Hand-over after the visit to the planetary institute

They want a Venus landing probe, complete with the craft that carries it there and a wheeled ground trolley. They need temperature and pressure readings all the way down and, above all, from the ground itself. Two sets a year. It is a premium product: a lost launch window costs them far more than the hardware.

What they need:
- The lander must take 350 g at entry, then 180 bar and 475 °C at the surface, because nobody knows the surface pressure well.
- Launch brings 10 g in any direction and random vibration of 0.04 g²/Hz. Pad and cruise temperatures run from -40 to 70 °C.
- Ready for launch, it must fit a fairing with 3.2 m clear diameter and 4 m clear height.
- Probe and trolley together, filled, may weigh 1,240 kg.
- The on-board supply is 27 V. The carrier must deliver at least 90 W without a break in full sunlight near Earth.
- Their ground stations receive at 922 MHz and send commands at 769 MHz. They want the strongest signal that the fairing allows.
- Course corrections need 2 kN of thrust. Its line must be adjustable in flight by at least 4 degrees, both ways, about two axes.
- On the trolley, a few people push the finished probe through the assembly halls. The floors have ramps of up to 5 degrees.

Tanks and gas supply are filled at the launch site, from outside. The launcher's own mounting will be agreed later and isn't part of this order.

Layout, construction, processes and suppliers are all open.

**Design reasoning**

**1. Three load cases that never meet**

Launch pulls on everything at 10 g. Entry at 350 g and the surface at 180 bar concern the lander alone. So I split the probe: a heavy capsule that survives Venus, and a light carrier that doesn't have to. I allow about 530 kg for the capsule.

The capsule sits at the bottom, then skirt, instrument bus and engine. The engine pushes along the axis from the far end, and the capsule leaves without passing it. With the capsule on top, the trolley would carry a top-heavy tower.

**2. A sphere against 180 bar**

The pressure hull has 400 mm inner radius and a 25 mm wall. Stress at the inner face is 1.5 × 18 MPa × 425³/(425³ - 400³) = 162 MPa. A cylinder of that radius needs about twice the wall.

It is grade 2 titanium, forged in two halves, with 36 M12 bolts in the flanges. Outside pressure helps to close the joint. A hollow metal ring seals it.

The hull lies 40 mm below the shield's centre, which steadies the capsule in flight. Phenolic ablator 13 mm thick covers the 1,050 mm sphere, with a second layer over the nose. A dense foam core carries the hull: about 400 kg × 3,430 m/s² over a 425 mm radius is 2.4 MPa. I estimate that the core crushes at 7 MPa. Inside, two lithium nitrate stores soak up heat.

**3. Holding a sphere without piercing its shield**

A clamp band needs a flange through the heat shield. Instead, four stainless straps, 70 × 2 mm, run from a cross under the nose up to locks on the skirt. At 10 g each takes 530 × 98.1/(4 × cos 15°) = 13.5 kN, or 96 MPa. In the cross's 40 × 2 mm arms that is 168 MPa, against a yield of about 205. The locks are rated at 40 kN and have two cartridges each. Eight silicone pads, squeezed by the straps, push the capsule away. Two tapered pins align it before the umbilical enters.

**4. A pressurised bus, cooled by the dish**

Ordinary electronics need gas around them, so the bus holds nitrogen at 1 bar. Its skin is 3 mm aluminium at 530 mm radius: 0.1 × 530/3 = 18 MPa. An open frame saves the seals but needs a conduction path for every unit.

A blower sends 3.5 l/s through the dish's double-walled centre, on the shaded side. That flow carries 3.5 × 1.15 × 1.04 = 4.2 W/K, so the cruise load of 88 W needs a 21 K difference.

**5. Power and signal that fold into 3.2 m**

Cells on the bus barrel see at most 1.06 × 0.70 m of sunlight. At the 109 W/m² of the chosen cells that is 81 W, too little even with no sensors in the way. Two hinged wings of 60 W each feed a regulator that gives 27 V × 4 A = 108 W.

Each wing opens once, so a torsion spring replaces a motor: 6.3 N·m stowed and 3.2 N·m spread, where a sprung pin latches it. Grease in the lower bearing slows it.

The dish's solid centre is 1.53 m across. Sixteen sprung ribs with mesh extend it to 2.3 m, worth 20 log(2.3/1.53) = 3.5 dB. Open, it would sweep about 3.2 m round the craft's axis and leave no clearance, so the ribs fold forward 60 degrees. Of the two spiral aerials on the wings, one takes the commands; the other transmits when the dish doesn't point at Earth.

**6. Steering 2 kN**

If the thrust passes 5 mm beside the centre of mass, it turns the craft with 10 N·m for the whole burn. Holding that with gas jets wastes nitrogen. The chamber therefore swings in a gimbal ring on 12 mm pivots.

Each axis has a 450 N actuator. On the shorter lever, 134 mm in mid-travel, it gives 60 N·m, and 58 at the worse end. Pivot friction takes about 2,000 N × 0.15 × 6 mm = 1.8 N·m; the rest serves hoses and acceleration. Five degrees on the 150 mm lever takes ±13 mm of the 30 mm stroke. The self-locking screw holds position without power.

**7. A trolley that the sphere simply lies in**

A padded ring supports the capsule 50 degrees from its nose, notched for the straps. The frame is an octagon of steel box tube, 900 mm across, on four braked castors rated at 900 kg each.

**Making two a year**
- Laser-cut, rolled and welded aluminium 5052: barrels, drum, brackets, decks, screens.
- Spun over mandrels: domes, skirt, seat, dish centre, and the titanium tank and bottle halves.
- Sawn, bent or turned stock: struts, pipes, spars, pillars.
- Milled: the gimbal ring, and the faces of its posts, which set the end play.
- Forged hull, moulded ablator and foam: these need dies or moulds. I accept that cost because each half of the sphere is then one piece.
- Bought: chamber, valves, actuators, locks, sensors, radios, batteries, cells, castors.

**Cables and hoses**
- Looms run on tie mounts up both sides of the dish. Loops cross the wing hinges.
- Data run on twisted pairs, in no cable that feeds an actuator, fan or valve.
- The carrier's cartridges lie behind a safing plug, an arming relay and firing relays; the lid's two pushers wait for an acceleration switch. Drawing the flight plug isolates the bus batteries on the ground.
- Braided hoses carry gas; bore 8 hoses feed the chamber.

**Assembly and service**
1. Weld and leak-test hulls, tanks and radiator.
2. Build up the capsule's equipment frame, lower it in, plug in the hanging cover and bolt it down. Bond on insulation and shield.
3. Set the capsule on the trolley; add parachute and lid.
4. Wire the lower bus deck, then the upper one; close the bus with 48 M8 screws.
5. Add engine drum, engine, cone and screens; then ribs and wings.
6. Lower the carrier onto the capsule, pin the straps, tension them evenly and set tongues and nuts with locking compound.
7. Fill tanks and bottles through valves that are reached from outside.

**Check against the brief**
- Two a year: met by these processes. Cost: not costed.
- 350 g: to be tested. The core has margin on paper: 3 MPa at the nose, where it is pressed hardest, against the estimated 7.
- 180 bar and 475 °C: to be tested. Grade 2 titanium yields at about 275 MPa cold and loses strength as it warms, so the hull depends on its insulation, only 34 mm thick at the nose. How warm the hull gets by landing and afterwards, and whether it then still bears 162 MPa, has to be worked out first.
- Readings: met in range. The barometer covers 0 to 180 bar and the thermometer -200 to 540 °C, so both can read from the moment the lid uncovers them. Gauges that start at 0.5 bar and 25 °C and end at 150 bar would miss the thin, cold air at the top and the last 30 bar at the surface. Working time on the ground: to be tested, with the heat stores. How far the capsule may lie tilted before its antenna loses Earth is still to be calculated.
- 10 g: missed at the strap pins. Along the axis, straps, cross and locks hold the plain pull on paper, but the pins between straps and cross lie 9 mm outside the strips' middle. That bends the strips with 13.5 kN × 9 mm = 121 N·m, and a 40 × 2 mm strip yields right through at 205 × 40 × 2²/4 N·mm = 8 N·m. The pins must move into the strips' line and bear on the shield, because the strips turn 15 degrees there and press inward with 2 × 13.5 × sin 7.5° = 3.5 kN. Their room over the shield, and whether it stands that push, have to be worked out. The bending beside them is then to be tested, and so is the sideways case. There the pads, sloped at 45 degrees, also press the capsule down, friction aside, with at least its side load of 52 kN, so the straps' pull must be calculated before that test. Vibration, and -40 to 70 °C: to be tested.
- Fairing: met, at about 2.9 m across and 3.50 m high, where 3.2 and 4 m are clear. The mesh's folds need a trial fit.
- 1,240 kg: open. The estimate is about 1,223 kg filled, before struts and new strap pins; to be weighed with them.
- 90 W at 27 V: met, 108 W.
- 922 and 769 MHz: both fitted; signal strength to be tested. It isn't shown that the dish is the largest the fairing allows: about 0.15 m stays free all round, so longer ribs need a layout.
- Filling from outside: met, through five valves.
- 2 kN: met, by the bought chamber's rating. Thrust line: met, ±5 degrees on both axes against the 4 required. At full pitch and yaw the nozzle reaches 91 + 405 × sin 5° × √2 = 141 mm, inside the cone's 150 mm mouth.
- 5 degree ramps: missed while no struts hold the carrier, as shown below; the castors' load, tipping and pushing are met by estimate. With the centre of mass about 1.4 m up and the castors turned inward, it tips at atan(295/1,400) = 12 degrees. Pushing it up takes 1,240 × 9.81 × sin 5° = 1.1 kN plus rolling drag, so four or five people.

**What I traded away**
- One strap that fails to open keeps the capsule. This stays open: each lock must prove that it releases on either cartridge alone, and the institute must be asked whether it wants a second way to free a strap.
- Only friction stops the sphere from rolling in its cradle, so the trolley must be moved gently. Removable struts from its frame must hold the carrier whenever it moves; they and the new strap pins have to share the 17 kg still free. Where the struts grip the carrier, what load they take and how they pass the capsule and its straps have to be worked out.
- If an uneven floor lifts two castors, the other two carry 620 kg each. Where a corner leads down to a ramp's foot, two wheels stand 437 and 533 mm from the axis, and the lower one takes 1,240 × (533 + 1,400 × tan 5°)/970 = 840 kg. Castors for 500 kg would be overloaded both times, so all four are rated at 900 kg, which adds 6 kg.
- The plain titanium hull is heavy: its sphere alone weighs about 240 kg.
- The radiator's 6 mm skin weighs 17 kg.
- The gas bottles' proof test at 300 bar reaches 30 × 97/(2 × 6) = 243 MPa, close to yield. It must be done with water, behind a barrier.
- No launcher mounting is provided yet.

The model that follows still has the old strap pins, and no struts. Both hold up its release; the water test changes no part.

design.py (build123d, millimetres) builds the pieces and their assembly, and ends with product, the parts list, where each made piece names the folder of its shop programs. Its other words: bodies: what moves as one, the first standing still; joins: how the copies of a body hold; joints: a tree, each at 0 in the pose drawn; stops: copies that meet at the end of a range; loops: pins that close a linkage; springs: their two ends; order: each copy with the way it comes from, and how far; show: about six seconds of the product at work; slings: cloth or cord fast to two bodies; bends: pressed aside as the other moves; yearly: how many are made in a year; spec: the ratings, loads, sizes and flows of such a product; drives: what moves each axis; harnesses: wires and cables with their ends, holds and runs, cut to length. Part 1 of 6:

FILE: design.py
import itertools
import math
from collections import namedtuple

from build123d import *


# +x points to the Sun, y lies along the spread wings. Azimuths count from +x, polar angles from the nadir, heights (_Z) from the floor.
Shell = namedtuple("Shell", "line wall")  # a spinning: the mandrel's (r, z) stations from the clamped face outward
Drum = namedtuple("Drum", "radius wall height")  # a rolled ring, by its outer radius
Bores = namedtuple("Bores", "places d depth kind", defaults=["drill"])  # kind: drill, ream, sink, tap or fine tap, each also blind; z of each place points out of the metal
Unit = namedtuple("Unit", "length width height coax", defaults=[0])  # an equipment case, and the number of its coaxial sockets

PITCH = {3: 0.5, 4: 0.7, 5: 0.8, 6: 1, 8: 1.25, 10: 1.5, 12: 1.75, 24: 1.5}  # ISO 261
FINE = 1.5
CLEAR = {3: 3.4, 4: 4.5, 5: 5.5, 6: 6.6, 8: 9, 10: 11, 12: 13.5, 24: 24.5}  # ISO 273
CAP_HEAD = {3: (5.5, 2.5), 4: (7, 3), 5: (8.5, 4), 6: (10, 5), 8: (13, 6), 10: (16, 8), 12: (18, 10)}  # ISO 4762: head, key
BUTTON_HEAD = {3: (5.7, 1.65, 2), 5: (9.5, 2.75, 3), 6: (10.5, 3.3, 4)}  # ISO 7380: head, height, key
SINK_D = 18  # ISO 10642 M8
NECK = 24  # M24 x 1.5, the neck of all that passes through a wall
NECK_L, LONG_NECK_L, NUT_R, NUT_H, CONNECTOR_H = 20, 44, 17, 7, 40
MOUTHS = {"M12": (4, 6, 9), "M17": (6.5, 8.5, 10)}  # round sockets, M12 to IEC 61076-2: radius of insert and of shell, depth
JACK_D, JACK_L = 6.35, 8  # SMA jack, 1/4-36, 50 ohm
RING_CORD, GLAND_R, GLAND_W, GLAND_DEEP = 3.5, 16.5, 5, 2.7  # ISO 3601-2 groove under each flange on a hull
PRESS = 0.02  # holes are reamed so much under their m6 pins
EDGE_BREAK, BAR_CORNER = 0.3, 0.5  # chamfer on the cut edges that a hand meets, and the corners of square bar
TIE_MOUNT, TIE_MOUNT_H = 20, 6
TUBE_CORNER = 1.5  # outer radius of box tube, in walls; ribs, stiles and outriggers stay open at their ends, to vent in vacuum
STATION = 2.5  # degrees between the stations of die and mandrel templates; faces that show stay within 0.4 of the true arc
UP = (Align.CENTER, Align.CENTER, Align.MIN)
DOWN = (Align.CENTER, Align.CENTER, Align.MAX)
FLIP = Rot(180, 0, 0)


def sin(angle):
    return math.sin(math.radians(angle))


def cos(angle):
    return math.cos(math.radians(angle))


def tan(angle):
    return math.tan(math.radians(angle))


def slope(rise, run):
    return math.degrees(math.atan2(rise, run))


def polar(radius, angle):
    return radius * cos(angle), radius * sin(angle)


def up(z):
    return Pos(0, 0, z)


def turn(angle):
    return Rot(0, 0, angle)


def frame(origin, x, z):
    return Plane(origin, x_dir=x, z_dir=z).location


def facing(radius, azimuth, z, rise=0):
    """A place on a round wall: z points out of it, rising by so many degrees; x runs round it."""
    return turn(azimuth) * frame((radius, 0, z), (0, 1, 0), (cos(rise), 0, sin(rise)))


def upright(thickness):
    """Stands a plate in the xz plane, half of it to each side."""
    return Plane.XZ.location * up(-thickness / 2)


def circle(radius, count, z=0, start=0):
    return [turn(start + 360 * k / count) * Pos(radius, 0, z) for k in range(count)]


def corners(x, y, z=0):
    return [Pos(i * x / 2, j * y / 2, z) for i in (-1, 1) for j in (-1, 1)]


def within(place, places):
    """The places as seen from the piece that stands at place."""
    return [place.inverse() * p for p in places]


def stations(radius, start, end, centre=(0, 0), step=STATION):
    count = math.ceil(abs(end - start) / step - 1e-6)
    angles = [start + (end - start) * k / count for k in range(count + 1)]
    return [(round(centre[0] + radius * sin(a), 9), centre[1] - radius * cos(a)) for a in angles]


def formed(points, radius):
    """The line through points, with each corner rounded."""
    line = [points[0]]
    for a, b, c in zip(points, points[1:], points[2:]):
        first, second = slope(b[1] - a[1], b[0] - a[0]), slope(c[1] - b[1], c[0] - b[0])
        signed = math.copysign(radius, second - first)
        back = signed * tan((second - first) / 2)
        centre = b[0] - back * cos(first) - signed * sin(first), b[1] - back * sin(first) + signed * cos(first)
        line += stations(signed, first, second, centre, 15)
    return [*line, points[-1]]


def skin(shell):
    """The stations of a spinning's outside."""
    wall = math.copysign(shell.wall, shell.line[-1][1] - shell.line[0][1])
    ways = [slope(b[1] - a[1], b[0] - a[0]) for a, b in zip(shell.line, shell.line[1:])]
    return [(r + wall * sin((a + b) / 2) / cos((a - b) / 2), z - wall * cos((a + b) / 2) / cos((a - b) / 2)) for (r, z), a, b in zip(shell.line, [ways[0], *ways], [*ways, ways[-1]])]


def height(line, radius):
    return next(a[1] + (b[1] - a[1]) * (radius - a[0]) / (b[0] - a[0]) for a, b in zip(line, line[1:]) if min(a[0], b[0]) <= radius < max(a[0], b[0]))


def sag(half_width, radius):
    return radius - math.sqrt(radius**2 - half_width**2)


def feet(unit, z=0):
    return corners(unit.length + FOOT_W, unit.width - 2 * FOOT_W, z)


# Equipment cases
FOOT_W, FOOT_T, SOCKET_Z, SOCKET_H, COAX_Y = 16, 4, 60, 10, 55
DECK_T, PILLAR_D, MAST_D = 8, 25, 16
BOARD_T, BOARD_LIFT, BOARD_EDGE = 1.6, 12, 5

# Descent capsule, about its centre
CAPSULE_Z, CAPSULE_R, LID_POLAR = 725, 525, 150
ABLATOR_T, NOSE_POLAR = 13, 60  # the thickest wall that the press cures; a second layer doubles it over the nose
CORE_DENSITY, BLANKET_DENSITY = 0.35, 0.1  # g/cm3; the dense core under the hull crushes at 7 MPa, and bears 2 on average and 3 at the nose at 350 g
HULL_R, HULL_T, HULL_DROP, HULL_STEP = 400, 25, 40, 5  # pressure sphere, 160 MPa at 180 bar, low in the shield for stability
FLANGE_R, FLANGE_T, FLANGE_ROOT, FLANGE_DRAFT, GASKET_T, HULL_PAD_R = 470, 25, 432, 3, 1.2, 125
HULL_SEAL_R, HULL_SEAL_GAP = 430, 2.4  # gasket and spacer leave a groove, in which a hollow metal ring of 1.6 is squeezed by a quarter
HULL_BOLT_R = 448
HULL_BOLTS = circle(HULL_BOLT_R, 36)
HULL_DOWELS = [turn(a) * Pos(HULL_BOLT_R, 0, 0) for a in (5, 175)]  # not opposite, so that the cover fits one way only
HULL_OUT = HULL_R + HULL_T
HULL_INSIDE = [*stations(HULL_R, 0, 80, step=HULL_STEP), (HULL_R, 0)]
HULL_FLANGE = [*stations(8, -100, -180, (FLANGE_ROOT, -FLANGE_T - 8), 16), (FLANGE_R - FLANGE_DRAFT, -FLANGE_T), (FLANGE_R, 0)]
HULL_OUTSIDE = [*stations(HULL_OUT, 0, 85, step=HULL_STEP), *HULL_FLANGE]
COVER_OUTSIDE = [(0, -HULL_OUT), (HULL_PAD_R, -HULL_OUT), *stations(HULL_OUT, 25, 85, step=HULL_STEP), *HULL_FLANGE]
LINER_R = CAPSULE_R - ABLATOR_T
CAPSULE = up(CAPSULE_Z)
HULL = CAPSULE * up(-HULL_DROP)
COVER = HULL * up(GASKET_T) * FLIP
COVER_TOP = [(r, GASKET_T - HULL_DROP - z) for r, z in COVER_OUTSIDE]
PAD = CAPSULE * up(COVER_TOP[0][1])
PORT_R = 88  # umbilical, thermometer and lid pushers stand round the antenna
PUSHERS = circle(PORT_R, 2, start=90)
UMBILICAL = Pos(PORT_R, 0, 0)
THERMOMETER = Pos(-PORT_R, 0, 0)
PRESSURE_INLET, ALTIMETER_AERIAL = circle(80, 2, start=145)
COVER_PORTS = [PAD * p for p in (Pos(), UMBILICAL, THERMOMETER, PRESSURE_INLET, ALTIMETER_AERIAL, *PUSHERS)]
RISER_SCREWS, RISER_LUG = circle(112, 4, start=40), (45, 24, 10)  # the parachute pulls with 22 kN as it opens
UMBILICAL_H, PUSHER_H, PUSHER_FLOOR, PUSHER_ROD, PUSHER_PLATE = 150, 70, 20, 10, 15
BAY_R, BAY_T, BAY_TOP = 240, 6, 445  # parachute bay
BAY_FOOT = height(COVER_TOP, BAY_R - BAY_T)
BAY = Drum(BAY_R, BAY_T, round(BAY_TOP - BAY_FOOT))
BAY_FLOOR_T, BAY_FLOOR_FLAT = 35, 150  # insulation that stays on the crown when the canopy is out, and keeps it under 150 C for the descent
PORT_FLANGE_R, ANTENNA_R = 22, 52
GUIDE_R, GUIDE_D, GUIDE_L, GUIDE_TAPER = 305, 16, 66, 18  # two tapered pins centre and clock the carrier 10 before the umbilical enters
GUIDES = [turn(a) * Pos(GUIDE_R, 0, 0) for a in (60, 250)]  # not opposite, so that it goes on one way only
GUIDE_BUSH_D, GUIDE_BUSH_L, GUIDE_BUSH_TOP = 25, 56, 436
FRAME_R, FRAME_Z, FRAME_SCREWS = 340, CAPSULE_Z - HULL_DROP - 192, circle(322, 8, start=22.5)  # its rim stays inside the ledge's weld
LEDGE_IN, FRAME_LEDGE_T = 305, 15  # the frame bows at entry, and bears on the ledge's inner edge
LEDGE_Z = FRAME_Z - FRAME_LEDGE_T
LEDGE_R = height([(z, r) for r, z in HULL_INSIDE], LEDGE_Z - HULL.position.Z)
FRAME_T, SHELF_T = 25, 16  # 250 MPa at the entry's 350 g
FRAME_PILLARS, FRAME_PILLAR_H = circle(290, 4, start=45), 220
SHELF_R, SHELF_HOLE, SHELF_Z = 345, 70, FRAME_Z + FRAME_T + FRAME_PILLAR_H
FRAME_TOP, SHELF_TOP = up(FRAME_Z + FRAME_T), up(SHELF_Z + SHELF_T)
CAPSULE_MAST_H = 400
CAPSULE_BATTERY, HEAT_STORE, CAPSULE_RADIO, INSTRUMENT = Unit(150, 220, 210), Unit(130, 200, 210), Unit(150, 170, 170, 2), Unit(150, 110, 150)
CAPSULE_BATTERIES = [FRAME_TOP * p for p in circle(205, 2)]
HEAT_STORES = [FRAME_TOP * p for p in circle(205, 2, start=90)]
SHELF_UNIT_R = 218
CAPSULE_RADIOS = [SHELF_TOP * p for p in circle(SHELF_UNIT_R, 2, start=90)]
ALTIMETER, BAROMETER = [SHELF_TOP * turn(a) * Pos(SHELF_UNIT_R, 0, 0) for a in (156, 204)]
ALTIMETER_CASE = INSTRUMENT._replace(coax=1)
SWITCH_CASE, ENTRY_SWITCH = Unit(50, 72, 80), SHELF_TOP * turn(45) * Pos(200, 0, 0)
DAMPER_R, DAMPER_H, DAMPER_SCREWS = 130, 110, circle(140, 8, start=22.5)
COMMUTATOR_SIZE, COMMUTATOR = (80, 150), SHELF_TOP * Pos(200, 0, BOARD_LIFT)

# Straps
STRAP_AZIMUTHS, STRAP_W, STRAP_T, STRAP_TIP = (45, 135, 225, 315), 70, 2, 36
CROSS_POLAR, PIN_POLAR, STRAP_FROM, STRAP_TO = 42.5, 50, 57.5, 105
STRAP_TAB, STRAP_TAPER, STRAP_RISE = 66, 56, 196
STRAP_SWING = STRAP_FROM - CROSS_POLAR  # then the shoe's heel lies on the nose cross
STRAP_MOVES = [STRAP_TAB, (STRAP_TO - STRAP_FROM, CAPSULE_R), STRAP_RISE]
CROSS_W, CROSS_FLAT = 40, 24  # the straps meet under the nose
CROSS_R = CAPSULE_R - CROSS_FLAT / tan(CROSS_POLAR / 2)
CROSS_MOVES = [CROSS_FLAT, (CROSS_POLAR, CROSS_R), CROSS_FLAT + STRAP_TAB]
CROSS_SCREWS = circle(10, 2)  # they hold the cross on its form block
CROSS = up(CAPSULE_Z - CAPSULE_R - STRAP_T)
PIN_LIFT, SHOE_W, SHOE_L, SHOE_HEEL, LUG_T, LUG_L, LUG_GAP = 8, 12, 85, 25, 6, 40, 0.2
PIN_REACH = (CAPSULE_R + STRAP_T + PIN_LIFT) * tan(STRAP_SWING / 2)
STRAP = CAPSULE * Rot(0, -STRAP_FROM, 0) * Pos(-STRAP_TAB, 0, -CAPSULE_R - STRAP_T)
SHOE = STRAP * Pos(STRAP_TAB - PIN_REACH, 0, -PIN_LIFT)
LUG = SHOE * Rot(0, STRAP_SWING, 0)
PULL = CAPSULE * Rot(0, 90 - STRAP_TO, 0) * Pos(CAPSULE_R + STRAP_T / 2, 0, 0)  # z is the tangent on which strap, tongue and lock lie: 2.5 kN as tensioned, 14 kN at 10 g
END_T, END_W, END_H, END_SLOT = 20, 70, 48, (STRAP_T + 0.2, 12)
LOCK_W, LOCK_DEEP, LOCK_H, LOCK_SLOT, TONGUE_FREE, TONGUE_IN = 64, 40, 120, 50, 38, 18
STRAP_END = PULL * up(STRAP_RISE - END_SLOT[1])
STRAP_SCREW_IN = END_SLOT[1] / 2  # shoe and end cover the two holes by which the strap is held on its form block
STRAP_SCREWS = [Pos(STRAP_SCREW_IN, 0, 0), STRAP.inverse() * PULL * facing(0, 0, STRAP_RISE - STRAP_SCREW_IN)]
LOCK = STRAP_END * up(END_H + TONGUE_FREE)
LOCK_SCREWS = [facing(-LOCK_DEEP / 2, 0, z) for z in (60, 78)]
LOCK_SEAT, LOCK_RIB_T, LOCK_STEP, LOCK_RIB_SPAN = 6, 16, 8, (1100, 1260)  # the lock stands on a step of its rib, which takes the pull; the screws take an eighth of it

# Trolley
CASTOR_D, CASTOR_W, CASTOR_H, CASTOR_TRAIL, CASTOR_HUB, CASTOR_PLATE, CASTOR_RACE = 150, 50, 200, 48, 58, (110, 140, 8), 31
CASTOR_R, CASTOR_SCREWS = 485, corners(80, 105)
CASTOR_HEADINGS = (70, 135, 200, -10)
CASTORS = [turn(a) * Pos(CASTOR_R, 0, CASTOR_H) for a in STRAP_AZIMUTHS]
FORKS = [Pos(p.position) * turn(a) for p, a in zip(CASTORS, CASTOR_HEADINGS)]
AXLE = frame((CASTOR_TRAIL, 0, CASTOR_D / 2 - CASTOR_H), (1, 0, 0), (0, 1, 0))
TROLLEY_HALF, TROLLEY_CORNER, BEAM_W, BEAM_H, BEAM_T, PAD_T, PAD_IN, PLATFORM_T = 450, 150, 40, 60, 4, 10, 425, 5
TROLLEY_SIDE = 2 * TROLLEY_HALF - TROLLEY_CORNER * math.sqrt(2)
CORNER_R = TROLLEY_HALF * math.sqrt(2) - TROLLEY_CORNER / 2
BEAM_Z = CASTOR_H + PAD_T + BEAM_H / 2
PLATFORM_Z = CASTOR_H + PAD_T + BEAM_H
CRADLE_Z = PLATFORM_Z + PLATFORM_T
PLATFORM_HOLE = CROSS_FLAT + math.sqrt((CROSS_R + STRAP_T) ** 2 - (CAPSULE_Z - CAPSULE_R + CROSS_R - CRADLE_Z) ** 2) - EDGE_BREAK  # the nose cross lies on its broken edge
PLATFORM_DRAINS = circle(350, 4)  # they drain the cradle ring, and take the screws that hold the plate on the router
RIM_D, RIM_T, RIM_ARC = 24, 3, 70
RIM_LINER = 2  # its friction holds the round capsule upright, with four times what a slope of 10 degrees asks
RIM_R, RIM_Z = (CAPSULE_R + RIM_LINER + RIM_D / 2) * sin(PIN_POLAR), CAPSULE_Z - (CAPSULE_R + RIM_LINER + RIM_D / 2) * cos(PIN_POLAR)
CRADLE = Drum(RIM_R + 3, 6, RIM_Z - RIM_D / 2 - CRADLE_Z)
CRADLE_FLOOR = 50
CRADLE_NOTCHES = [(a - 8, a + 8, CRADLE_FLOOR, CRADLE.height) for a in STRAP_AZIMUTHS]
GUSSET_T, GUSSET_Y, GUSSET_L, GUSSET_H = 5, 72, 145, 85

# Bus hull
BUS_R, SKIN_T = 530, 3
BARREL_Z, BELT_Z, CLOSURE_Z, UPPER_Z, SHOULDER_Z = 1630, 1833, 1950, 2015, 2330
CROWN_R, LOWER_KNUCKLE, UPPER_KNUCKLE, DOME_SKIRT, DOME_FLAT = 1500, 95, 190, 10, 5


def dished(knuckle, way):
    """A torispherical head with its rim at z = 0, bulging down (way 1) or up (way -1)."""
    angle = math.degrees(math.asin((BUS_R - knuckle) / (CROWN_R - knuckle)))
    crown = stations(CROWN_R - SKIN_T, DOME_FLAT, angle, (0, (CROWN_R - knuckle) * cos(angle) - DOME_SKIRT))
    line = [(0, crown[0][1]), *crown[:-1], *stations(knuckle - SKIN_T, angle, 90, (BUS_R - knuckle, -DOME_SKIRT), 4), (BUS_R - SKIN_T, 0)]
    return Shell([(r, way * z) for r, z in line], SKIN_T)


LOWER_DOME, UPPER_DOME = dished(LOWER_KNUCKLE, 1), dished(UPPER_KNUCKLE, -1)
FLOOR_Z = BARREL_Z + skin(LOWER_DOME)[0][1]
FLOOR_PORTS = [up(FLOOR_Z) * p * FLIP for p in (UMBILICAL, THERMOMETER)]  # umbilical and dish feeder
LOWER_BARREL, UPPER_BARREL = Drum(BUS_R, SKIN_T, BELT_Z - BARREL_Z), Drum(BUS_R, SKIN_T, SHOULDER_Z - UPPER_Z)
BELT, CLOSURE_RING = Drum(BUS_R, 8, CLOSURE_Z - BELT_Z), Drum(BUS_R, 15, UPPER_Z - CLOSURE_Z)
SPIGOT_Z = 1930
SPIGOT = Drum(BUS_R - BELT.wall - 0.2, 20, UPPER_Z - SPIGOT_Z)
SEAL_CORD, SEAL_SPREAD, GROOVE_W, GROOVE_DEEP, SEAL_HEIGHTS = 5.3, 6.6, 7, 4, (1988, 2002)  # ISO 3601-2 groove
SCREW_LAND, SEAL_LAND, LAND_STEP_Z = 520, 518, 1974  # radii cut on the welded hulls; the step lets the screw holes pass clear of the seals
CLOSURE_BORE = [(SCREW_LAND + 1.7, 0), (SCREW_LAND + 0.2, 4), (SCREW_LAND + 0.2, LAND_STEP_Z + 1 - CLOSURE_Z), (SEAL_LAND + 0.1, LAND_STEP_Z + 8 - CLOSURE_Z), (SEAL_LAND + 0.1, CLOSURE_RING.height)]  # ISO 3601-2 lead-in
CLOSURE_SCREWS = [facing(BUS_R, 7.5 * k + 2, 1966) for k in range(48)]  # outside the seals; three sets of four also take the hoist's lugs, at 1 kN a screw
BAND, BAND_Z, BAND_JOINT, BAND_ARC = Drum(BUS_R + 1, 1, 25), 1953, -77, 179.6
PORT_Z = 1885
BELT_PORTS = {name: facing(BUS_R, a, PORT_Z) for name, a in {"pyro": -92, "wing 1": -101, "aerial 1": -110, "jets 1": -119, "engine": -128, "wing 2": 101, "aerial 2": 110, "jets 2": 75, "optics": 119, "battery": 60, "star": 33}.items()}
COUNTERS = [facing(BUS_R, -67, PORT_Z + 12), facing(BUS_R, -51, PORT_Z + 12)]
SMALL_HOOD, LARGE_HOOD, HOOD_WALL, HOOD_FLOOR = (75, 24), (110, 48), 4, 12  # diameter, length
ION_TRAP, TRAP_R = facing(BUS_R, -35, 2110), 47
FILL_PORT, PORT_COVER_R, PORT_COVER_H = facing(BUS_R, 0, 1665), 150, 40
PORT_CROWN = (PORT_COVER_R**2 + PORT_COVER_H**2) / (2 * PORT_COVER_H)
PORT_ARC = stations(PORT_CROWN, 176, 180 - math.degrees(math.asin(PORT_COVER_R / PORT_CROWN)), (0, PORT_COVER_H + 1 - PORT_CROWN))
PORT_COVER = Shell([(CLEAR[6] / 2, PORT_ARC[0][1]), *PORT_ARC], 1.5)
BOSS_D, BOSS_BORE, BOSS_H, BOSS_RISE, EYE_RISE = 80, 56, 8, 18, 32
BOSS_CENTRE, BOSS_PLUG = facing(BUS_R - UPPER_KNUCKLE, -75, SHOULDER_Z + DOME_SKIRT, BOSS_RISE) * up(UPPER_KNUCKLE), (16, 5)
BOSS = BOSS_CENTRE * up(-sag(BOSS_BORE / 2, BUS_R))
EYE_D, EYE_HOLE, EYE_T = 56, 36, 8  # they lift the upper hull alone
EYES = [facing(BUS_R - UPPER_KNUCKLE, a, SHOULDER_Z + DOME_SKIRT, EYE_RISE) * up(UPPER_KNUCKLE) * turn(90) * upright(EYE_T) for a in (-145, 35)]

# Bus rack
RACK_RING_Z, RACK_RING_IN, LOWER_DECK_R, UPPER_DECK_R = 1640, 462, 497, 480
LOWER_DECK_Z, UPPER_DECK_Z = RACK_RING_Z + DECK_T, UPPER_Z - DECK_T
RACK_PILLAR_H = UPPER_DECK_Z - LOWER_DECK_Z - DECK_T
LOWER_DECK_TOP, UPPER_DECK_TOP = up(LOWER_DECK_Z + DECK_T), up(UPPER_DECK_Z + DECK_T)
RACK_SCREWS, RACK_PILLARS = circle(483, 8, start=30), circle(445, 4, start=45)
BUS_MAST_H, UPPER_DECK_HOLE, LOWER_DECK_HOLE = 560, 90, 65  # a hand reaches the floor's plugs through the lower deck
STAY_SIZE, STAY_SCREWS = (76, 60, 4), corners(58, 36)  # six stays tie the upper deck to the spigot, and share its 12 kN at 10 g sideways
STAYS = [UPPER_DECK_TOP * p for p in circle(479, 6, start=30)]
LOW_CASE, TALL_CASE = Unit(230, 320, 190), Unit(230, 190, 330)
RADIO_CASE = LOW_CASE._replace(coax=2)
LOW_UNITS = [LOWER_DECK_TOP * p for p in circle(300, 4)]  # battery, transmitter, battery, receiver
TALL_UNITS = [UPPER_DECK_TOP * p for p in circle(315, 6)[1:]]
FAN, FAN_SIZE, FAN_T, FAN_BORE, FAN_SCREWS = LOWER_DECK_TOP * Pos(230, 230, 0), 120, 38, 116, corners(105, 105)
TIMER_SIZE, TIMER = (110, 220), UPPER_DECK_TOP * Pos(310, 0, BOARD_LIFT)
HAT_T, HAT_R, HAT_FOOT, HAT_H, HAT_SPAN, HAT_W = 2, 3, 16, 80, 232, 120
HAT_MOVES = [HAT_FOOT, (90, HAT_R), HAT_H, (-90, HAT_R), HAT_SPAN, (-90, HAT_R), HAT_H, (90, HAT_R), HAT_FOOT]
HAT_L = HAT_SPAN + 2 * (HAT_FOOT + 2 * HAT_R + HAT_T)
HAT = TIMER * turn(90) * Pos(-HAT_L / 2, 0, -BOARD_LIFT)
HAT_SCREWS = [Pos(HAT_L / 2, 0, 0) * p for p in corners(HAT_L - HAT_FOOT, HAT_W - 40)]

# Skirt and seat
WAIST_R, WAIST_IN, WAIST_Z, SKIRT_R, SEAT_R, SEAT_Z = 330, 290, 1190, 404, 425, 1060
SKIRT_H = BARREL_Z + height(skin(LOWER_DOME), SKIRT_R) - WAIST_Z
SKIRT_LEAN = slope(SKIRT_R - WAIST_R, SKIRT_H - SKIN_T)
SKIRT = Shell(formed([(WAIST_IN, SKIN_T), (WAIST_R, SKIN_T), (SKIRT_R, SKIRT_H)], 8), SKIN_T)
SEAT = Shell(formed([(WAIST_IN, -SKIN_T), (WAIST_R, -SKIN_T), (SEAT_R - SKIN_T, WAIST_R - SEAT_R), (SEAT_R - SKIN_T, SEAT_Z - WAIST_Z)], 8), SKIN_T)
FLARE = WAIST_R + WAIST_Z - SKIN_T + SKIN_T * math.sqrt(2)  # radius plus height, all over the outside of the seat's cone
CUSHION_D, CUSHION_H = 50, (FLARE - CAPSULE_Z) / math.sqrt(2) - SKIN_T - CAPSULE_R  # as squeezed by 2.5 kN in each strap; they push the capsule off at 0.5 m/s
CUSHIONS = [facing(0, 45 * k, CAPSULE_Z, 45) * up(CAPSULE_R) for k in range(8)]


def skirt_r(z):
    return WAIST_R + SKIN_T / cos(SKIRT_LEAN) + (z - WAIST_Z - SKIN_T) * tan(SKIRT_LEAN)


def on_skirt(azimuth, z):
    return facing(skirt_r(z), azimuth, z, -SKIRT_LEAN)


SKIRT_VENTS = [on_skirt(-45, 1355), on_skirt(-17, 1275)]
SEAT_VENT = facing(FLARE - 1130, -68, 1130, 45)
RIB_NOTCH = 26  # the looms pass under each rib in the waist's corner
FEEDER_HOLE = on_skirt(180, 1300)
BOTTLE_R, BOTTLE_T, BOTTLE_STEP, NECK_D, NECK_H, NECK_PILOT, NECK_PORT = 100, 6, 6, 36, 36, 20, 28  # charged to 200 bar (162 MPa; 246 bar at 70 C), burst discs open at 285, proved at 300 (243 MPa), bursts at 430
BOTTLE_CAP_ARC, BOTTLE_BASE_ARC = [stations(BOTTLE_R - BOTTLE_T, a, 90, step=BOTTLE_STEP) for a in (BOTTLE_STEP, 12)]
BOTTLE_LAND = 2.4  # straight at the girth weld
BOTTLE_CAP = Shell([(0, BOTTLE_CAP_ARC[0][1]), *BOTTLE_CAP_ARC, (BOTTLE_R - BOTTLE_T, BOTTLE_LAND)], BOTTLE_T)
BOTTLE_BASE = Shell([(NECK_PILOT / 2 + 0.1, BOTTLE_BASE_ARC[0][1]), *BOTTLE_BASE_ARC, (BOTTLE_R - BOTTLE_T, BOTTLE_LAND)], BOTTLE_T)
BOTTLE_MIDDLE = up(NECK_H + BOTTLE_T - BOTTLE_BASE_ARC[0][1])
BOTTLE_PORT = facing(NECK_D / 2, -90, NECK_PORT)
BOTTLE_SEATS = [(-62, 1325), (-96, 1325), (96, 1325), (-134, 1365), (134, 1365)]  # azimuth, height
BEARER_W, BEARER_L, BEARER_T, BEARER_Z = 40, 290, 18, 1345  # each neck passes the skin and is bolted flat on a bar inside it: 20 MPa at 15 g
BEARER_FACE = up(-SKIN_T - sag(BEARER_W / 2, WAIST_R))
BEARERS = [on_skirt(a, BEARER_Z) * BEARER_FACE * up(-BEARER_T) for a, _ in BOTTLE_SEATS]
SKIRT_BOTTLES = [on_skirt(a, z) * BEARER_FACE for a, z in BOTTLE_SEATS]
LONGERON_L, LONGERON_DEEP, LONGERON_TIP, LONGERON_TAPER, LONGERON_Z = 300, 40, 12, 110, 1204  # inside the skirt, behind the two lock ribs that have no bearer
LONGERON_NOTCH = (32, 12)  # it keeps the skirt's vent open
LONGERONS = [on_skirt(a, LONGERON_Z) * frame((LOCK_RIB_T / 2, 0, -SKIN_T - sag(LOCK_RIB_T / 2, WAIST_R)), (0, 1, 0), (-1, 0, 0)) for a in STRAP_AZIMUTHS if cos(a) > 0]
GUARD_D, GUARD_T, GUARD_BEND, GUARD_AZIMUTH, GUARD_R, GUARD_TOP, GUARD_FOOT = 12, 1.5, 36, -77.5, 520, 1435, 1112
DOUBLER_R, DOUBLER_T, DOUBLERS = 12, 2, [on_skirt(0, GUARD_TOP), facing(FLARE - GUARD_FOOT, 0, GUARD_FOOT, 45)]  # they spread the guard's load on the skin
GUARD_ENDS = [tuple((up(-WAIST_Z) * p * up(DOUBLER_T)).position) for p in DOUBLERS]
GUARD = [GUARD_ENDS[0], (GUARD_R, 0, GUARD_TOP - WAIST_Z - (GUARD_R - skirt_r(GUARD_TOP)) * tan(SKIRT_LEAN)), (GUARD_R, 0, 2 * GUARD_FOOT + GUARD_R - FLARE - WAIST_Z), GUARD_ENDS[1]]
RELAY_BOX, RELAY_BOXES = (90, 105, 30), [facing(SEAT_R, a, 1080) for a in (-18, 8)]
RELAY_STUD = 12  # its screw, above the lower edge

# Engine unit
ENGINE_R, DRUM_Z, COLLAR_Z, COLLAR_TOP, CONE_Z, TOP_Z = 400, 2550, 3008, 3192, 3346, 3700
MOUNT_R, MOUNT_IN, MOUNT_T, ADAPTER_R, ADAPTER_T = 425, 352, 12, 448, 4
ENGINE_RING, MOUNT_Z = Drum(MOUNT_R, MOUNT_R - MOUNT_IN, MOUNT_T), DRUM_Z - MOUNT_T
ADAPTER = Shell(formed([(ENGINE_R, -ADAPTER_T), (MOUNT_R, -ADAPTER_T), (ADAPTER_R, SHOULDER_Z + height(skin(UPPER_DOME), ADAPTER_R) - MOUNT_Z)], 8), ADAPTER_T)
DRUM, COLLAR = Drum(ENGINE_R, SKIN_T, COLLAR_Z - DRUM_Z), Drum(ENGINE_R, SKIN_T, COLLAR_TOP - COLLAR_Z)
DRUM_IN = ENGINE_R - SKIN_T
DRUM_FOOT_T, ENGINE_SCREWS = 6, circle(366, 24, start=7.5)
DRUM_WINDOWS = [(a, a + 40, 25, 115) for a in (215, 292)]  # hand holes behind the waist cover
WAIST_COVER, WAIST_COVER_FROM, WAIST_COVER_ARC = Drum(ENGINE_R + 1, 1, 138), 200, 138
WAIST_SCREWS = [facing(ENGINE_R, WAIST_COVER_FROM + a, DRUM_Z + z) for a in (3, WAIST_COVER_ARC / 2, WAIST_COVER_ARC - 3) for z in (22, 122)]
DRUM_PORTS = {"drum engine": facing(ENGINE_R, -150, 2860), "drum optics": facing(ENGINE_R, 150, 2860)}
*FUELLING_PORTS, PRESSURANT_PORT = [facing(ENGINE_R, a, 2945) for a in (45, 198, 158)]  # tanks and bottles are filled from outside at the launch site
BLANKING_SCREWS = [facing(ENGINE_R, a, z) for a, z in ((-90, 2720), (-88, 2736), (-86, 2720))]
VENT, VENT_D, VENT_H = facing(ENGINE_R, -77, 2585), 90, 44
VENT_PLATE, VENT_PLATE_FROM, VENT_PLATE_ARC = WAIST_COVER._replace(height=68), 276, 17  # it stays under the vent when the cover is drawn off
WAIST_NOTCH = (VENT_PLATE_FROM - 0.1, VENT_PLATE_FROM + VENT_PLATE_ARC + 0.1, 0, VENT_PLATE.height + 0.5)
DRUM_BAND, DRUM_BAND_Z = Drum(ENGINE_R + 1.6, 1.5, 8), 2690
STRINGER_W, STRINGER_T, STRINGER_H, STRINGER_AZIMUTHS = 36, 3, 140, [12 + 36 * k for k in range(10)]
STRINGERS = [facing(DRUM_IN - sag(STRINGER_W / 2, DRUM_IN) - STRINGER_T, a, COLLAR_Z + 80) for a in STRINGER_AZIMUTHS]
RIVET_D, RIVET_HEAD, RIVET_GRIP, RIVET_ROW = 4, (7, 2.4), 6.4, [Pos(x, y, STRINGER_T) for x in (-10, 10) for y in (-54, -18, 18, 54)]
RIVETS = [s * p * up(RIVET_GRIP - STRINGER_T - 0.03) for s in STRINGERS for p in RIVET_ROW]
SKIRT_STRINGER, SKIRT_RIVET_GRIP, SKIRT_RIVET_ROW = (20, 250), 6.2, [Pos(0, 36 * k, STRINGER_T) for k in range(-3, 4)]
SKIRT_STRINGERS = [on_skirt(side * a, 1375) * up(-SKIN_T - sag(SKIRT_STRINGER[0] / 2, WAIST_R) - STRINGER_T) for side in (-1, 1) for a in (31, 37, 72)]
SKIRT_RIVETS = [s * p * up(SKIRT_RIVET_GRIP - STRINGER_T - 0.03) for s in SKIRT_STRINGERS for p in SKIRT_RIVET_ROW]
COWL_R, COWL_IN, COWL_LIP = 320, 280, 27
COWL = Shell(formed([(COWL_IN, -SKIN_T), (COWL_R + 4, -SKIN_T), (DRUM_IN - SKIN_T - 0.2, COLLAR_TOP + 4 - CONE_Z), (DRUM_IN - SKIN_T - 0.2, COLLAR_TOP - COWL_LIP - CONE_Z)], 8), SKIN_T)
COWL_RISE = slope(COWL.line[-1][0] - COWL_R - 4, CONE_Z - SKIN_T - COLLAR_TOP - 4)
COWL_SCREWS = [facing(ENGINE_R, a, COLLAR_TOP - 14) for a in STRINGER_AZIMUTHS]
CONE_T, CONE_TOP_R, CONE_MOUTH, CONE_FOOT_R = 2, 160, 150, 318  # the mouth clears the jet at full pitch and yaw
CONE_H = TOP_Z - CONE_T - CONE_Z
CONE = Shell(formed([(CONE_MOUTH, CONE_H), (CONE_TOP_R, CONE_H), (CONE_FOOT_R, 0)], 8), CONE_T)
CONE_FROM_FOOT = CONE._replace(line=CONE.line[::-1])  # its open rim is the mouth
CONE_RISE = slope(CONE_FOOT_R - CONE_TOP_R, CONE_H)
PANE_COUNT, PANE_FIRST, PANE_T, PANE_R, PANE_FOOT, PANE_HEAD, PANE_L, PANE_FROM = 14, -59, 0.8, 335, 100, 52, 318, 44
PANE_EDGE = [(PANE_FOOT / 2, 0), (PANE_FOOT / 2, 8), (PANE_HEAD / 2, PANE_L)]
PANES = [facing(CONE_FOOT_R, PANE_FIRST + 360 * k / PANE_COUNT, CONE_Z, CONE_RISE) * Pos(0, PANE_FROM, CONE_T) for k in range(PANE_COUNT)]
HOOP_D, HOOP_T, HOOP_PITCH, HOOP_BOW = 24, 2, 66, 0.75
SADDLE_W, SADDLE_L, SADDLE_T, SADDLE_AT, CLAMP_T = 50, 140, 12, 82, 32
SADDLES = [facing(COWL.line[-1][0], 90 * k, COLLAR_TOP + 4, COWL_RISE) * Pos(0, SADDLE_AT, SKIN_T) for k in range(4)]
CLAMP_SCREWS = [Pos(0, y, 0) for y in (-58, 58)]
HOOPS = [(SADDLES[0] * Pos(0, way * HOOP_PITCH / 2, SADDLE_T + HOOP_BOW + HOOP_D / 2)).position for way in (-1, 1)]  # X: radius, Z: height
RISER_AZIMUTH = 137  # looms and gas hoses climb the hull to both sides of the dish
HOOP_INLETS = [facing(hoop.X + HOOP_D / 2, a, hoop.Z) for hoop, a in zip(HOOPS, (-RISER_AZIMUTH, RISER_AZIMUTH))]

# Jet clusters, each in a frame of its own: x out from the drum
CLUSTERS = [turn(a) for a in (-110, 70)]
OUTRIGGER_W, OUTRIGGER_H, OUTRIGGER_T, OUTRIGGER_L, OUTRIGGER_Z = 50, 40, 4, 215, 2720
OUTRIGGER = Pos(ENGINE_R, 0, OUTRIGGER_Z)
PLUME_GUARD, PLUME_GUARD_Z = (150, 130), 2650
JET_BLOCK, JET_R, JET_D, JET_L, NOZZLE_L = (70, 84, 104), 562, 34, 32, 22
JETS = Pos(JET_R, 0, OUTRIGGER_Z + OUTRIGGER_H / 2)
JET_HEIGHTS, JET_SCREWS = (78, 28), [Pos(x, 0, 0) for x in (-20, 20)]
FILTER_D, FILTER_L, FILTER_TIP = 44, 85, 16
FILTERS = [JETS * frame((-JET_BLOCK[0] / 2, y, z), (0, 0, 1), (-1, 0, 0)) for y, z in zip((18, -18), JET_HEIGHTS)]
PIPE_D, PIPE_T, PIPE_BEND, PIPE_TAKEOFF, PIPE_STUB = 10, 1.5, 30, 14, 46


def down_pipe(hoop, inlet):
    end = (inlet * Pos(FILTER_TIP / 2, 0, FILTER_L + FILTER_TIP / 2)).position
    start = hoop.X + HOOP_D / 2
    return [(*polar(start, PIPE_TAKEOFF), 0), (*polar(start + PIPE_STUB, PIPE_TAKEOFF), 0), (end.X, end.Y, -65), (end.X, end.Y, end.Z - hoop.Z)]


DOWN_PIPES = [down_pipe(hoop, inlet) for hoop, inlet in zip(HOOPS, FILTERS)]

# Tanks, chamber and gimbal
THRUST_DECK_R, THRUST_DECK_Z, THRUST_RING_IN, THRUST_SCREWS = 390, 2990, 374, circle(382, 12)
THRUST_UNDER, THRUST_TOP = up(THRUST_DECK_Z), up(THRUST_DECK_Z + DECK_T)
TANK_R, TANK_T, TANK_LAND, TANK_FLANGE_D, TANK_FLANGE_T, TANK_PILOT, TANK_GAS_R = 160, 3, 3, 122, 24, 60, 24  # the flange backs all of the flat pole, and is welded at its rim (105 MPa at 20 bar)
TANK_CAP_ARC, TANK_TOP_ARC = [stations(TANK_R - TANK_T, a, 90, step=4.5) for a in (4.5, 22.5)]
TANK_BOTTOM = Shell([(0, TANK_CAP_ARC[0][1]), *TANK_CAP_ARC, (TANK_R - TANK_T, TANK_LAND)], TANK_T)
TANK_TOP = Shell([(TANK_PILOT / 2 + 0.1, TANK_TOP_ARC[0][1]), *TANK_TOP_ARC, (TANK_R - TANK_T, TANK_LAND)], TANK_T)
TANK_MIDDLE = up(TANK_FLANGE_T + TANK_T - TANK_TOP_ARC[0][1])
TANKS = [THRUST_UNDER * p * FLIP for p in circle(205, 2, start=90)]
TANK_SCREWS = circle(39, 4, start=45)
TANK_GAS_PORT, TANK_FILL_PORT = [facing(TANK_FLANGE_D / 2, a, TANK_FLANGE_T / 2) for a in (180, 90)]
WELD_BACKING, BACKING_ARC = Drum(TANK_R - TANK_T - 0.4, 2, 24), 359  # a split ring springs into the bore, and backs the girth weld
BLADDER_WAIST, BLADDER_T = 70, 0.5  # the dry bladder is drawn in from that polar angle, 7 clear of the ring
ENGINE_BOTTLES = [THRUST_UNDER * p * FLIP * turn(-90) for p in circle(185, 2)]
GIMBAL_Z, GIMBAL_SWING, RING_SIZE, RING_WALL, RING_T, RING_CORNER = 3295, 5, 220, 15, 30, 30  # the nozzle ends flush with the cone's mouth
GIMBAL = up(GIMBAL_Z)
PIVOT_D, BUSH_D, BUSH_FLANGE, PIVOT_L, PIVOT_THREAD = 12, 14, (20, 1), 16.2, 16  # ISO 7379 shoulder screw 12 x 16, M10
LEVER, LEVER_SIDE, LEVER_W, LEVER_END = 150, 68, 16, 14
POST_STOCK, POST_T, ANCHOR_T, POST_FOOT, POST_HEAD_R = 16, 14.8, 15, 130, 24  # the posts are faced, and keep 0.15 to 0.5 of end play on their shoulder screws
POST_H = GIMBAL_Z - THRUST_DECK_Z - DECK_T
POSTS = [THRUST_TOP * turn(a) * Pos(0, RING_SIZE / 2 + BUSH_FLANGE[1] + 0.1 + POST_T / 2, 0) for a in (0, 180)]
POST_SCREWS = [Pos(x, 0, 0) * FLIP for x in (-50, 50)]
PITCH_PIVOTS = [GIMBAL * facing(RING_SIZE / 2, a, 0) for a in (90, 270)]
TRUNNION = RING_SIZE / 2 + 0.2 - PIVOT_L
YAW_PIVOTS = [GIMBAL * facing(TRUNNION, a, 0) for a in (0, 180)]
YAW_PLAY = 0.25  # both faces of the ring's yaw sides stand back, so that the hot chamber keeps its end play
CHAMBER_R, CHAMBER_HEAD, CHAMBER_L, THROAT_R, THROAT_Z, EXIT_R, EXIT_Z, THROAT_LUG = 55, -70, 130, 18, 200, 85, 405, 50
ACTUATOR_L = math.hypot(LEVER - THROAT_LUG, THROAT_Z)
ACTUATOR_SIDE = LEVER_SIDE + PIVOT_L / 2
ACTUATORS = [GIMBAL * Pos(LEVER, ACTUATOR_SIDE, -ACTUATOR_L), GIMBAL * frame((ACTUATOR_SIDE, LEVER, 0), (0, THROAT_Z, LEVER - THROAT_LUG), (0, THROAT_LUG - LEVER, THROAT_Z))]
ACTUATOR_PINS = [place * frame((0, -way * PIVOT_L / 2, z), (1, 0, 0), (0, way, 0)) for place, way in zip(ACTUATORS, (1, -1)) for z in (0, ACTUATOR_L)]
ANCHOR_W, ANCHOR_H = 60, POST_H - ACTUATOR_L
ANCHOR = THRUST_TOP * Pos(LEVER, LEVER_SIDE - ANCHOR_T / 2, 0)
ANCHOR_SCREWS = [Pos(x, 0, 0) * FLIP for x in (-18, 18)]
ROD_FROM, ACTUATOR_LEAD = 90, Pos(38, 0, 130)
REGULATOR_R, VALVE_D, VALVE_L, VALVE_INLET = 45, 40, 70, facing(26, 0, 28)
VALVES = [GIMBAL * p * FLIP for p in circle(26, 2, CHAMBER_HEAD)]

# Optics and glare shields; the plates' x is the craft's y, and their y its height
PLATE_T, PLATE_BEND, PLATE_LIP, LIP_INSET = 2, 3, 18, 8
SHIELD_X, HEAD_Z = 613, 2270
SHIELD = facing(SHIELD_X, 0, HEAD_Z)
SHIELD_OUTLINE = [(0, -515), (475, -365), (475, -95), (275, 200), (-275, 200), (-475, -95), (-475, -365)]
SHIELD_LIPS = (1, 2, 4, 5)  # edges that are folded back
MOUNT_D, MOUNT_BORE, MOUNT_FLANGE, MOUNT_FLANGE_T, MOUNT_L = 100, 84, 180, 12, 98
MOUNT_LEAD_IN = (1.4, 4)  # ISO 3601-2, for the sensor's seal
HEAD_MOUNT = SHIELD * up(-MOUNT_L)
HEAD_SCREWS = circle(76, 6)
SENSOR_FLANGE_T, SENSOR_D, SENSOR_FACE_D, SENSOR_L, SENSOR_SEAL_Z = 4, 130, 260, 150, -20
HEAD_R, HEAD_FACE_R, HEAD_H, HEAD_T, DOME_R, DOME_H = 190, 172, 56, 1.5, 100, 80
HEAD = SHIELD * up(PLATE_T)
HEAD_COWL = Shell(formed([(DOME_R + 2, HEAD_H), (HEAD_FACE_R + 4, HEAD_H), (HEAD_R, 0.5)], 6), HEAD_T)
HEAD_FACE, FACE_SCREWS = Drum(HEAD_FACE_R - 2, HEAD_FACE_R - DOME_R - 3, HEAD_T), circle(118, 6, start=30)
FACE_HOLES = Bores([p * up(HEAD_T) for p in FACE_SCREWS], CLEAR[5], HEAD_T)
BAFFLE, BAFFLE_SIZE = HEAD * Pos(272, 20, 0), Drum(70, 3, 48)
BOWL_Z, BOWL_R, BOWL_LAND, BOWL_BACK, LENS_D = 2825, 165, 20, 16, 60
HOOD = facing(SHIELD_X - PLATE_T, 0, BOWL_Z)
HOOD_OUTLINE = [(255, -375), (255, 70), (150, 195), (-150, 195), (-255, 70), (-255, -375)]
HOOD_LIPS, HOOD_WINDOW, HOOD_WINDOW_Y = (0, 1, 3, 4), (330, 150), -262
BOWL_ARC = stations(BOWL_R - PLATE_T, 15, 90, step=3)
BOWL = Shell([(LENS_D / 2 + 2, BOWL_ARC[0][1]), *BOWL_ARC, (BOWL_R - PLATE_T, BOWL_LAND + BOWL_BACK)], PLATE_T)
CRUISE_SENSOR, SUN_SENSOR = facing(ENGINE_R, 0, BOWL_Z), facing(ENGINE_R, -5, 2595)
EARTH_SENSOR = facing(ENGINE_R, 180, BOWL_Z)  # it looks along the dish's beam, over its rim
SCREEN_Z, SCREEN_W, SCREEN_H, APRON_W, APRON_H, APRON_LAP = 1255, 500, 600, 490, 230, 20
SCREEN = facing(SHIELD_X - PLATE_T, 0, SCREEN_Z)
SCREEN_OUTLINE = [(SCREEN_W / 2, 0), (SCREEN_W / 2, SCREEN_H), (-SCREEN_W / 2, SCREEN_H), (-SCREEN_W / 2, 0)]
SCREEN_LIPS = (0, 2)
APRON = SCREEN * Pos(0, APRON_LAP - APRON_H / 2, -PLATE_T)
APRON_RIVETS = [SCREEN * Pos(x, APRON_LAP / 2, PLATE_T) for x in (-210, -150, 150, 210)]
HOOD_RIVETS = [HEAD * Pos(x, 190, 0) for x in (-235, -190, 190, 235)]
SCREEN_RIVETS = [HEAD * Pos(x, -430, 0) for x in (-200, -70, 70, 200)]
STRUT_D, STRUT_Y = 16, 200
Strut = namedtuple("Strut", "length mitre bevel places")  # each place is on the plate's back; the foot is cut to the hull


def struts(radius, heights, x, lean=0, sides=(1, -1)):
    y = STRUT_Y * abs(sides[0])
    return Strut(x - math.sqrt(radius**2 - y**2), math.degrees(math.asin(y / radius)), lean, [facing(x, 0, z) * turn(180 * (side < 0)) * Pos(y, 0, 0) for z in heights for side in sides])


SHIELD_STRUTS = struts(BUS_R, [2060], SHIELD_X)
HOOD_STRUTS = struts(ENGINE_R, [2999], SHIELD_X - PLATE_T, sides=(0,))
SKIRT_STRUT = struts(skirt_r(1300), [1300], SHIELD_X - PLATE_T, SKIRT_LEAN, (0,))

# Wings. side is 1 for the wing at -y and -1 for its mirror image. Hinge frames have x out from the hull, wing frames x along the span.
SIDES, HINGE_R, HINGE_AZIMUTH, WING_AZIMUTH = (1, -1), 673, 98, 130
WING_SPREAD, WING_STOWED = WING_AZIMUTH - 90, WING_AZIMUTH
WING_SET = HINGE_AZIMUTH - WING_AZIMUTH
HINGES = [turn(-side * HINGE_AZIMUTH) * Pos(HINGE_R, 0, 0) for side in SIDES]
WINGS = [hinge * turn(side * WING_SET) for hinge, side in zip(HINGES, SIDES)]
BRACKET_T, UPPER_BRACKET_Z, LOWER_BRACKET_Z, UPPER_EYE_R, LOWER_EYE_R, BRACKET_EDGE, BRACKET_SPREAD = 8, 1490, 1083, 34, 48, 12, 22
WEB_H, WEB_GAP, LOWER_WEB_H = 52, 50, 30
SPAR_D, SPAR_T, SPAR_BEND, SPAR_CRANK, SPAR_KNEE, SPAR_CRANK_H, SPAR_FOOT = 60, 3, 180, 48, 1030, 155, 690
PLUG_HEAD, PLUG_L, STOP_R, SHORT_PIVOT_L = 8, 60, 21, 10.2
PLUG_Z = UPPER_BRACKET_Z + BRACKET_T + BUSH_FLANGE[1] - SHORT_PIVOT_L
SPAR = [(0, 0, PLUG_Z - PLUG_HEAD - SPAR_FOOT), (0, 0, SPAR_KNEE - SPAR_FOOT), (SPAR_CRANK, 0, SPAR_KNEE - SPAR_CRANK_H - SPAR_FOOT), (SPAR_CRANK, 0, 0)]
SLEEVE_D, SLEEVE_COLLAR, SLEEVE_H, SLEEVE_PLAY = 66, 70, 42, 0.4  # damping grease of 500 Pa s fills the play, so that a wing takes 7 s to open
ARM_T, ARM_L, ARM_H, ARM_TIP, ARM_SCREWS = 20, 180, 48, 18, (-12, 12)
ARMS = [Pos(x + SPAR_D / 2, 0, z) for x, z in ((0, 1450), (0, 1176), (SPAR_CRANK, 730))]
# Index plunger that latches the spread wing
LATCH_D = 12  # body's thread
LATCH_PITCH = 1.5  # thread pitch, fine
LATCH_PIN = 6  # pin diameter, hardened, -0.02 to -0.05
LATCH_TRAVEL = 6  # the pin stands out by, and draws back by
LATCH_THREAD = 20  # thread length under the hexagon
LATCH_AF = 14  # hexagon across flats
LATCH_HEX = 7  # hexagon height
LATCH_KNOB = 25  # knob diameter
LATCH_KNOBH = 24  # knob height
LATCH_NUT = (18, 6)
PULLER_D, PULLER_H = 18, 40
WING_SPRING_WIRE, WING_SPRING_R, WING_SPRING_PITCH, WING_SPRING_TURNS, WING_SPRING_HOOK, WING_SPRING_LEGS, WING_PRELOAD = 4.5, 43, 5.5, 7.25, 9, (3, 22.5), 55  # 6.3 N m stowed, 3.2 spread; wound up, its bore is 77.4
WING_SPRING_TAIL = 22  # the lower leg stands out under its bracket by as much as the coil can lift
PANEL_ROOT, PANEL_L, PANEL_H, PANEL_T, PANEL_Z = 94, 1240, 935, 2, 1148
RAIL, RAIL_T = 25, 2  # the frame on the panel's back
PANEL_BACK = ARM_T / 2 + PANEL_T
CELLS_FROM, CELL_FIELD, CELL_PITCH, CELL_COUNT, CELL_T = 265, (78, 92), (101, 102), (10, 7), 1

CELL_STRIP, CELL_STRIP_Y, CELL_STRIPS = (118, 42), 393, (0, 156, 493, 649, 805)
# Hold-down: a post on the stowed wing's spine lies in a fork on the waist, where the puller's pin takes 2 kN at 10 g
SPINE_H, SPINE_T, HOLD_BAR, HOLD_TIP, HOLD_PLAY, HOLD_AZIMUTH, HOLD_FORK_T, HOLD_FORK_SPAN = 50, 3, 16, 25, 0.5, 33, 20, (1110, 1230)
HOLD_SPAN = CELLS_FROM + (3 * CELL_PITCH[0] + CELL_FIELD[0]) / 2  # between the second and third column of cells
HOLD_X = HINGE_R * cos(HINGE_AZIMUTH) + HOLD_SPAN
HOLD_R, HOLD_REACH = HOLD_X / cos(HOLD_AZIMUTH), HINGE_R * sin(HINGE_AZIMUTH) + ARM_T / 2 - HOLD_X * tan(HOLD_AZIMUTH)
HOLD_FLOOR = HOLD_R - HOLD_BAR / 2 / cos(HOLD_AZIMUTH) - HOLD_FORK_T / 2 * tan(HOLD_AZIMUTH)
HOLD_POST, PULLER_Z = Pos(HOLD_SPAN - PANEL_ROOT, 0, 0), PANEL_Z + HOLD_BAR / 2 + HOLD_PLAY + BRACKET_T
AERIAL_R, AERIAL_TIP_R, AERIAL_H, AERIAL_T, AERIAL_FLANGE_R, AERIAL_FLANGE_T = 102, 18, 550, 3, 118, 4
AERIAL_SPAN, AERIAL_BACK, AERIAL_SCREWS = 800, 160, circle(111, 4, start=45)
SPIRAL_START, SPIRAL_T, SPIRAL_GROWTH, SPIRAL_WIDTH = 0, 0.5, 1.75, 0.125  # equiangular arms: growth in a turn, and width as a share of the distance from the apex
SPIRAL_TURNS, SPIRAL_STEP, SPIRAL_BOND = 3, 10, 0.1
TAB_AZIMUTH, TAB_Z, TAB_W, TERMINAL_R, TERMINAL_D, BALUN_D = 20, AERIAL_H + 3, 5, 3.5, 2, 12  # a tab joins each of the balun's two terminals to its arm
LEDGE_T = 6
AERIAL_Z = PANEL_Z + PANEL_H / 2 - RAIL

# Dish, about its vertex: z along the beam
DISH = frame((-475, 0, 1200), (0, 0, 1), (-1, 0, 0))
FOCUS, DISH_R, CENTRE_R, CENTRE_LAND, HUB_R, HUB_HOLE, DISH_T, RADIATOR_R = 525, 1150, 765, 705, 130, 15, 2, 580
DISH_BEADS, BEAD_D, BEAD_T = (535, 592), 10, 1.5  # stiffening hoops on the back; the wall itself is smooth, as it holds the radiator's 1 bar (70 MPa at the rim)


def paraboloid(r):
    return r**2 / (4 * FOCUS)


DISH_CENTRE = Shell([(HUB_HOLE, paraboloid(HUB_R))] + [(r, paraboloid(r)) for r in (*range(HUB_R, RADIATOR_R, 30), *range(RADIATOR_R, CENTRE_LAND + 1, 25), CENTRE_R)], DISH_T)
BEADS = [(Pos(r, 0, height(DISH_CENTRE.line, r)) * Rot(0, -slope(r, 2 * FOCUS), 0) * up(-DISH_T - BEAD_D / 2)).position for r in DISH_BEADS]  # X: radius, Z: height
RADIATOR_T, DIVIDER_T, DIVIDER_FROM = 6, 3, 140  # the skin buckles at over twice the bus's 1 bar; a baffle sends the gas right round
RADIATOR_IN = 112  # the inner seam lies open to the torch, and leaves the hub's screws outside the gas
RADIATOR = Shell([(RADIATOR_IN, paraboloid(HUB_R) + RADIATOR_T), (HUB_R - 2, paraboloid(HUB_R) + RADIATOR_T), (RADIATOR_R - 1.5, paraboloid(RADIATOR_R) + RADIATOR_T)], RADIATOR_T)
HUB_T, HUB_SCREWS, PYLON_T, PYLON_AZIMUTHS, PYLON_H = 10, circle(70, 6), 6, (168, 192), 140
HUB = DISH * up(paraboloid(HUB_R) - DISH_T - HUB_T)
FEED_FOOT, FEED_FOOT_R, FEED_FOOT_T = DISH * up(paraboloid(HUB_R)), 85, 8
FEED_MAST, FEED_H = Drum(20, 2, 464), 125
FEED_TOP = FEED_FOOT * up(FEED_FOOT_T + FEED_MAST.height + FEED_H)
FEED_CUP = Shell(formed([(CLEAR[6] / 2, 0), (110, 0), (120, -60)], 8), 1.5)
DUCT_D, DUCT_T, DUCT_Y, DUCT_Z = 24, 2, 60, 1676  # gas goes out to the radiator and back
DUCT_FROM, DUCT_L, BLOWER_D, BLOWER_L = 520, 71, 40, 18
DUCTS = [facing(DUCT_FROM, 180, DUCT_Z) * Pos(side * DUCT_Y, 0, 0) for side in SIDES]
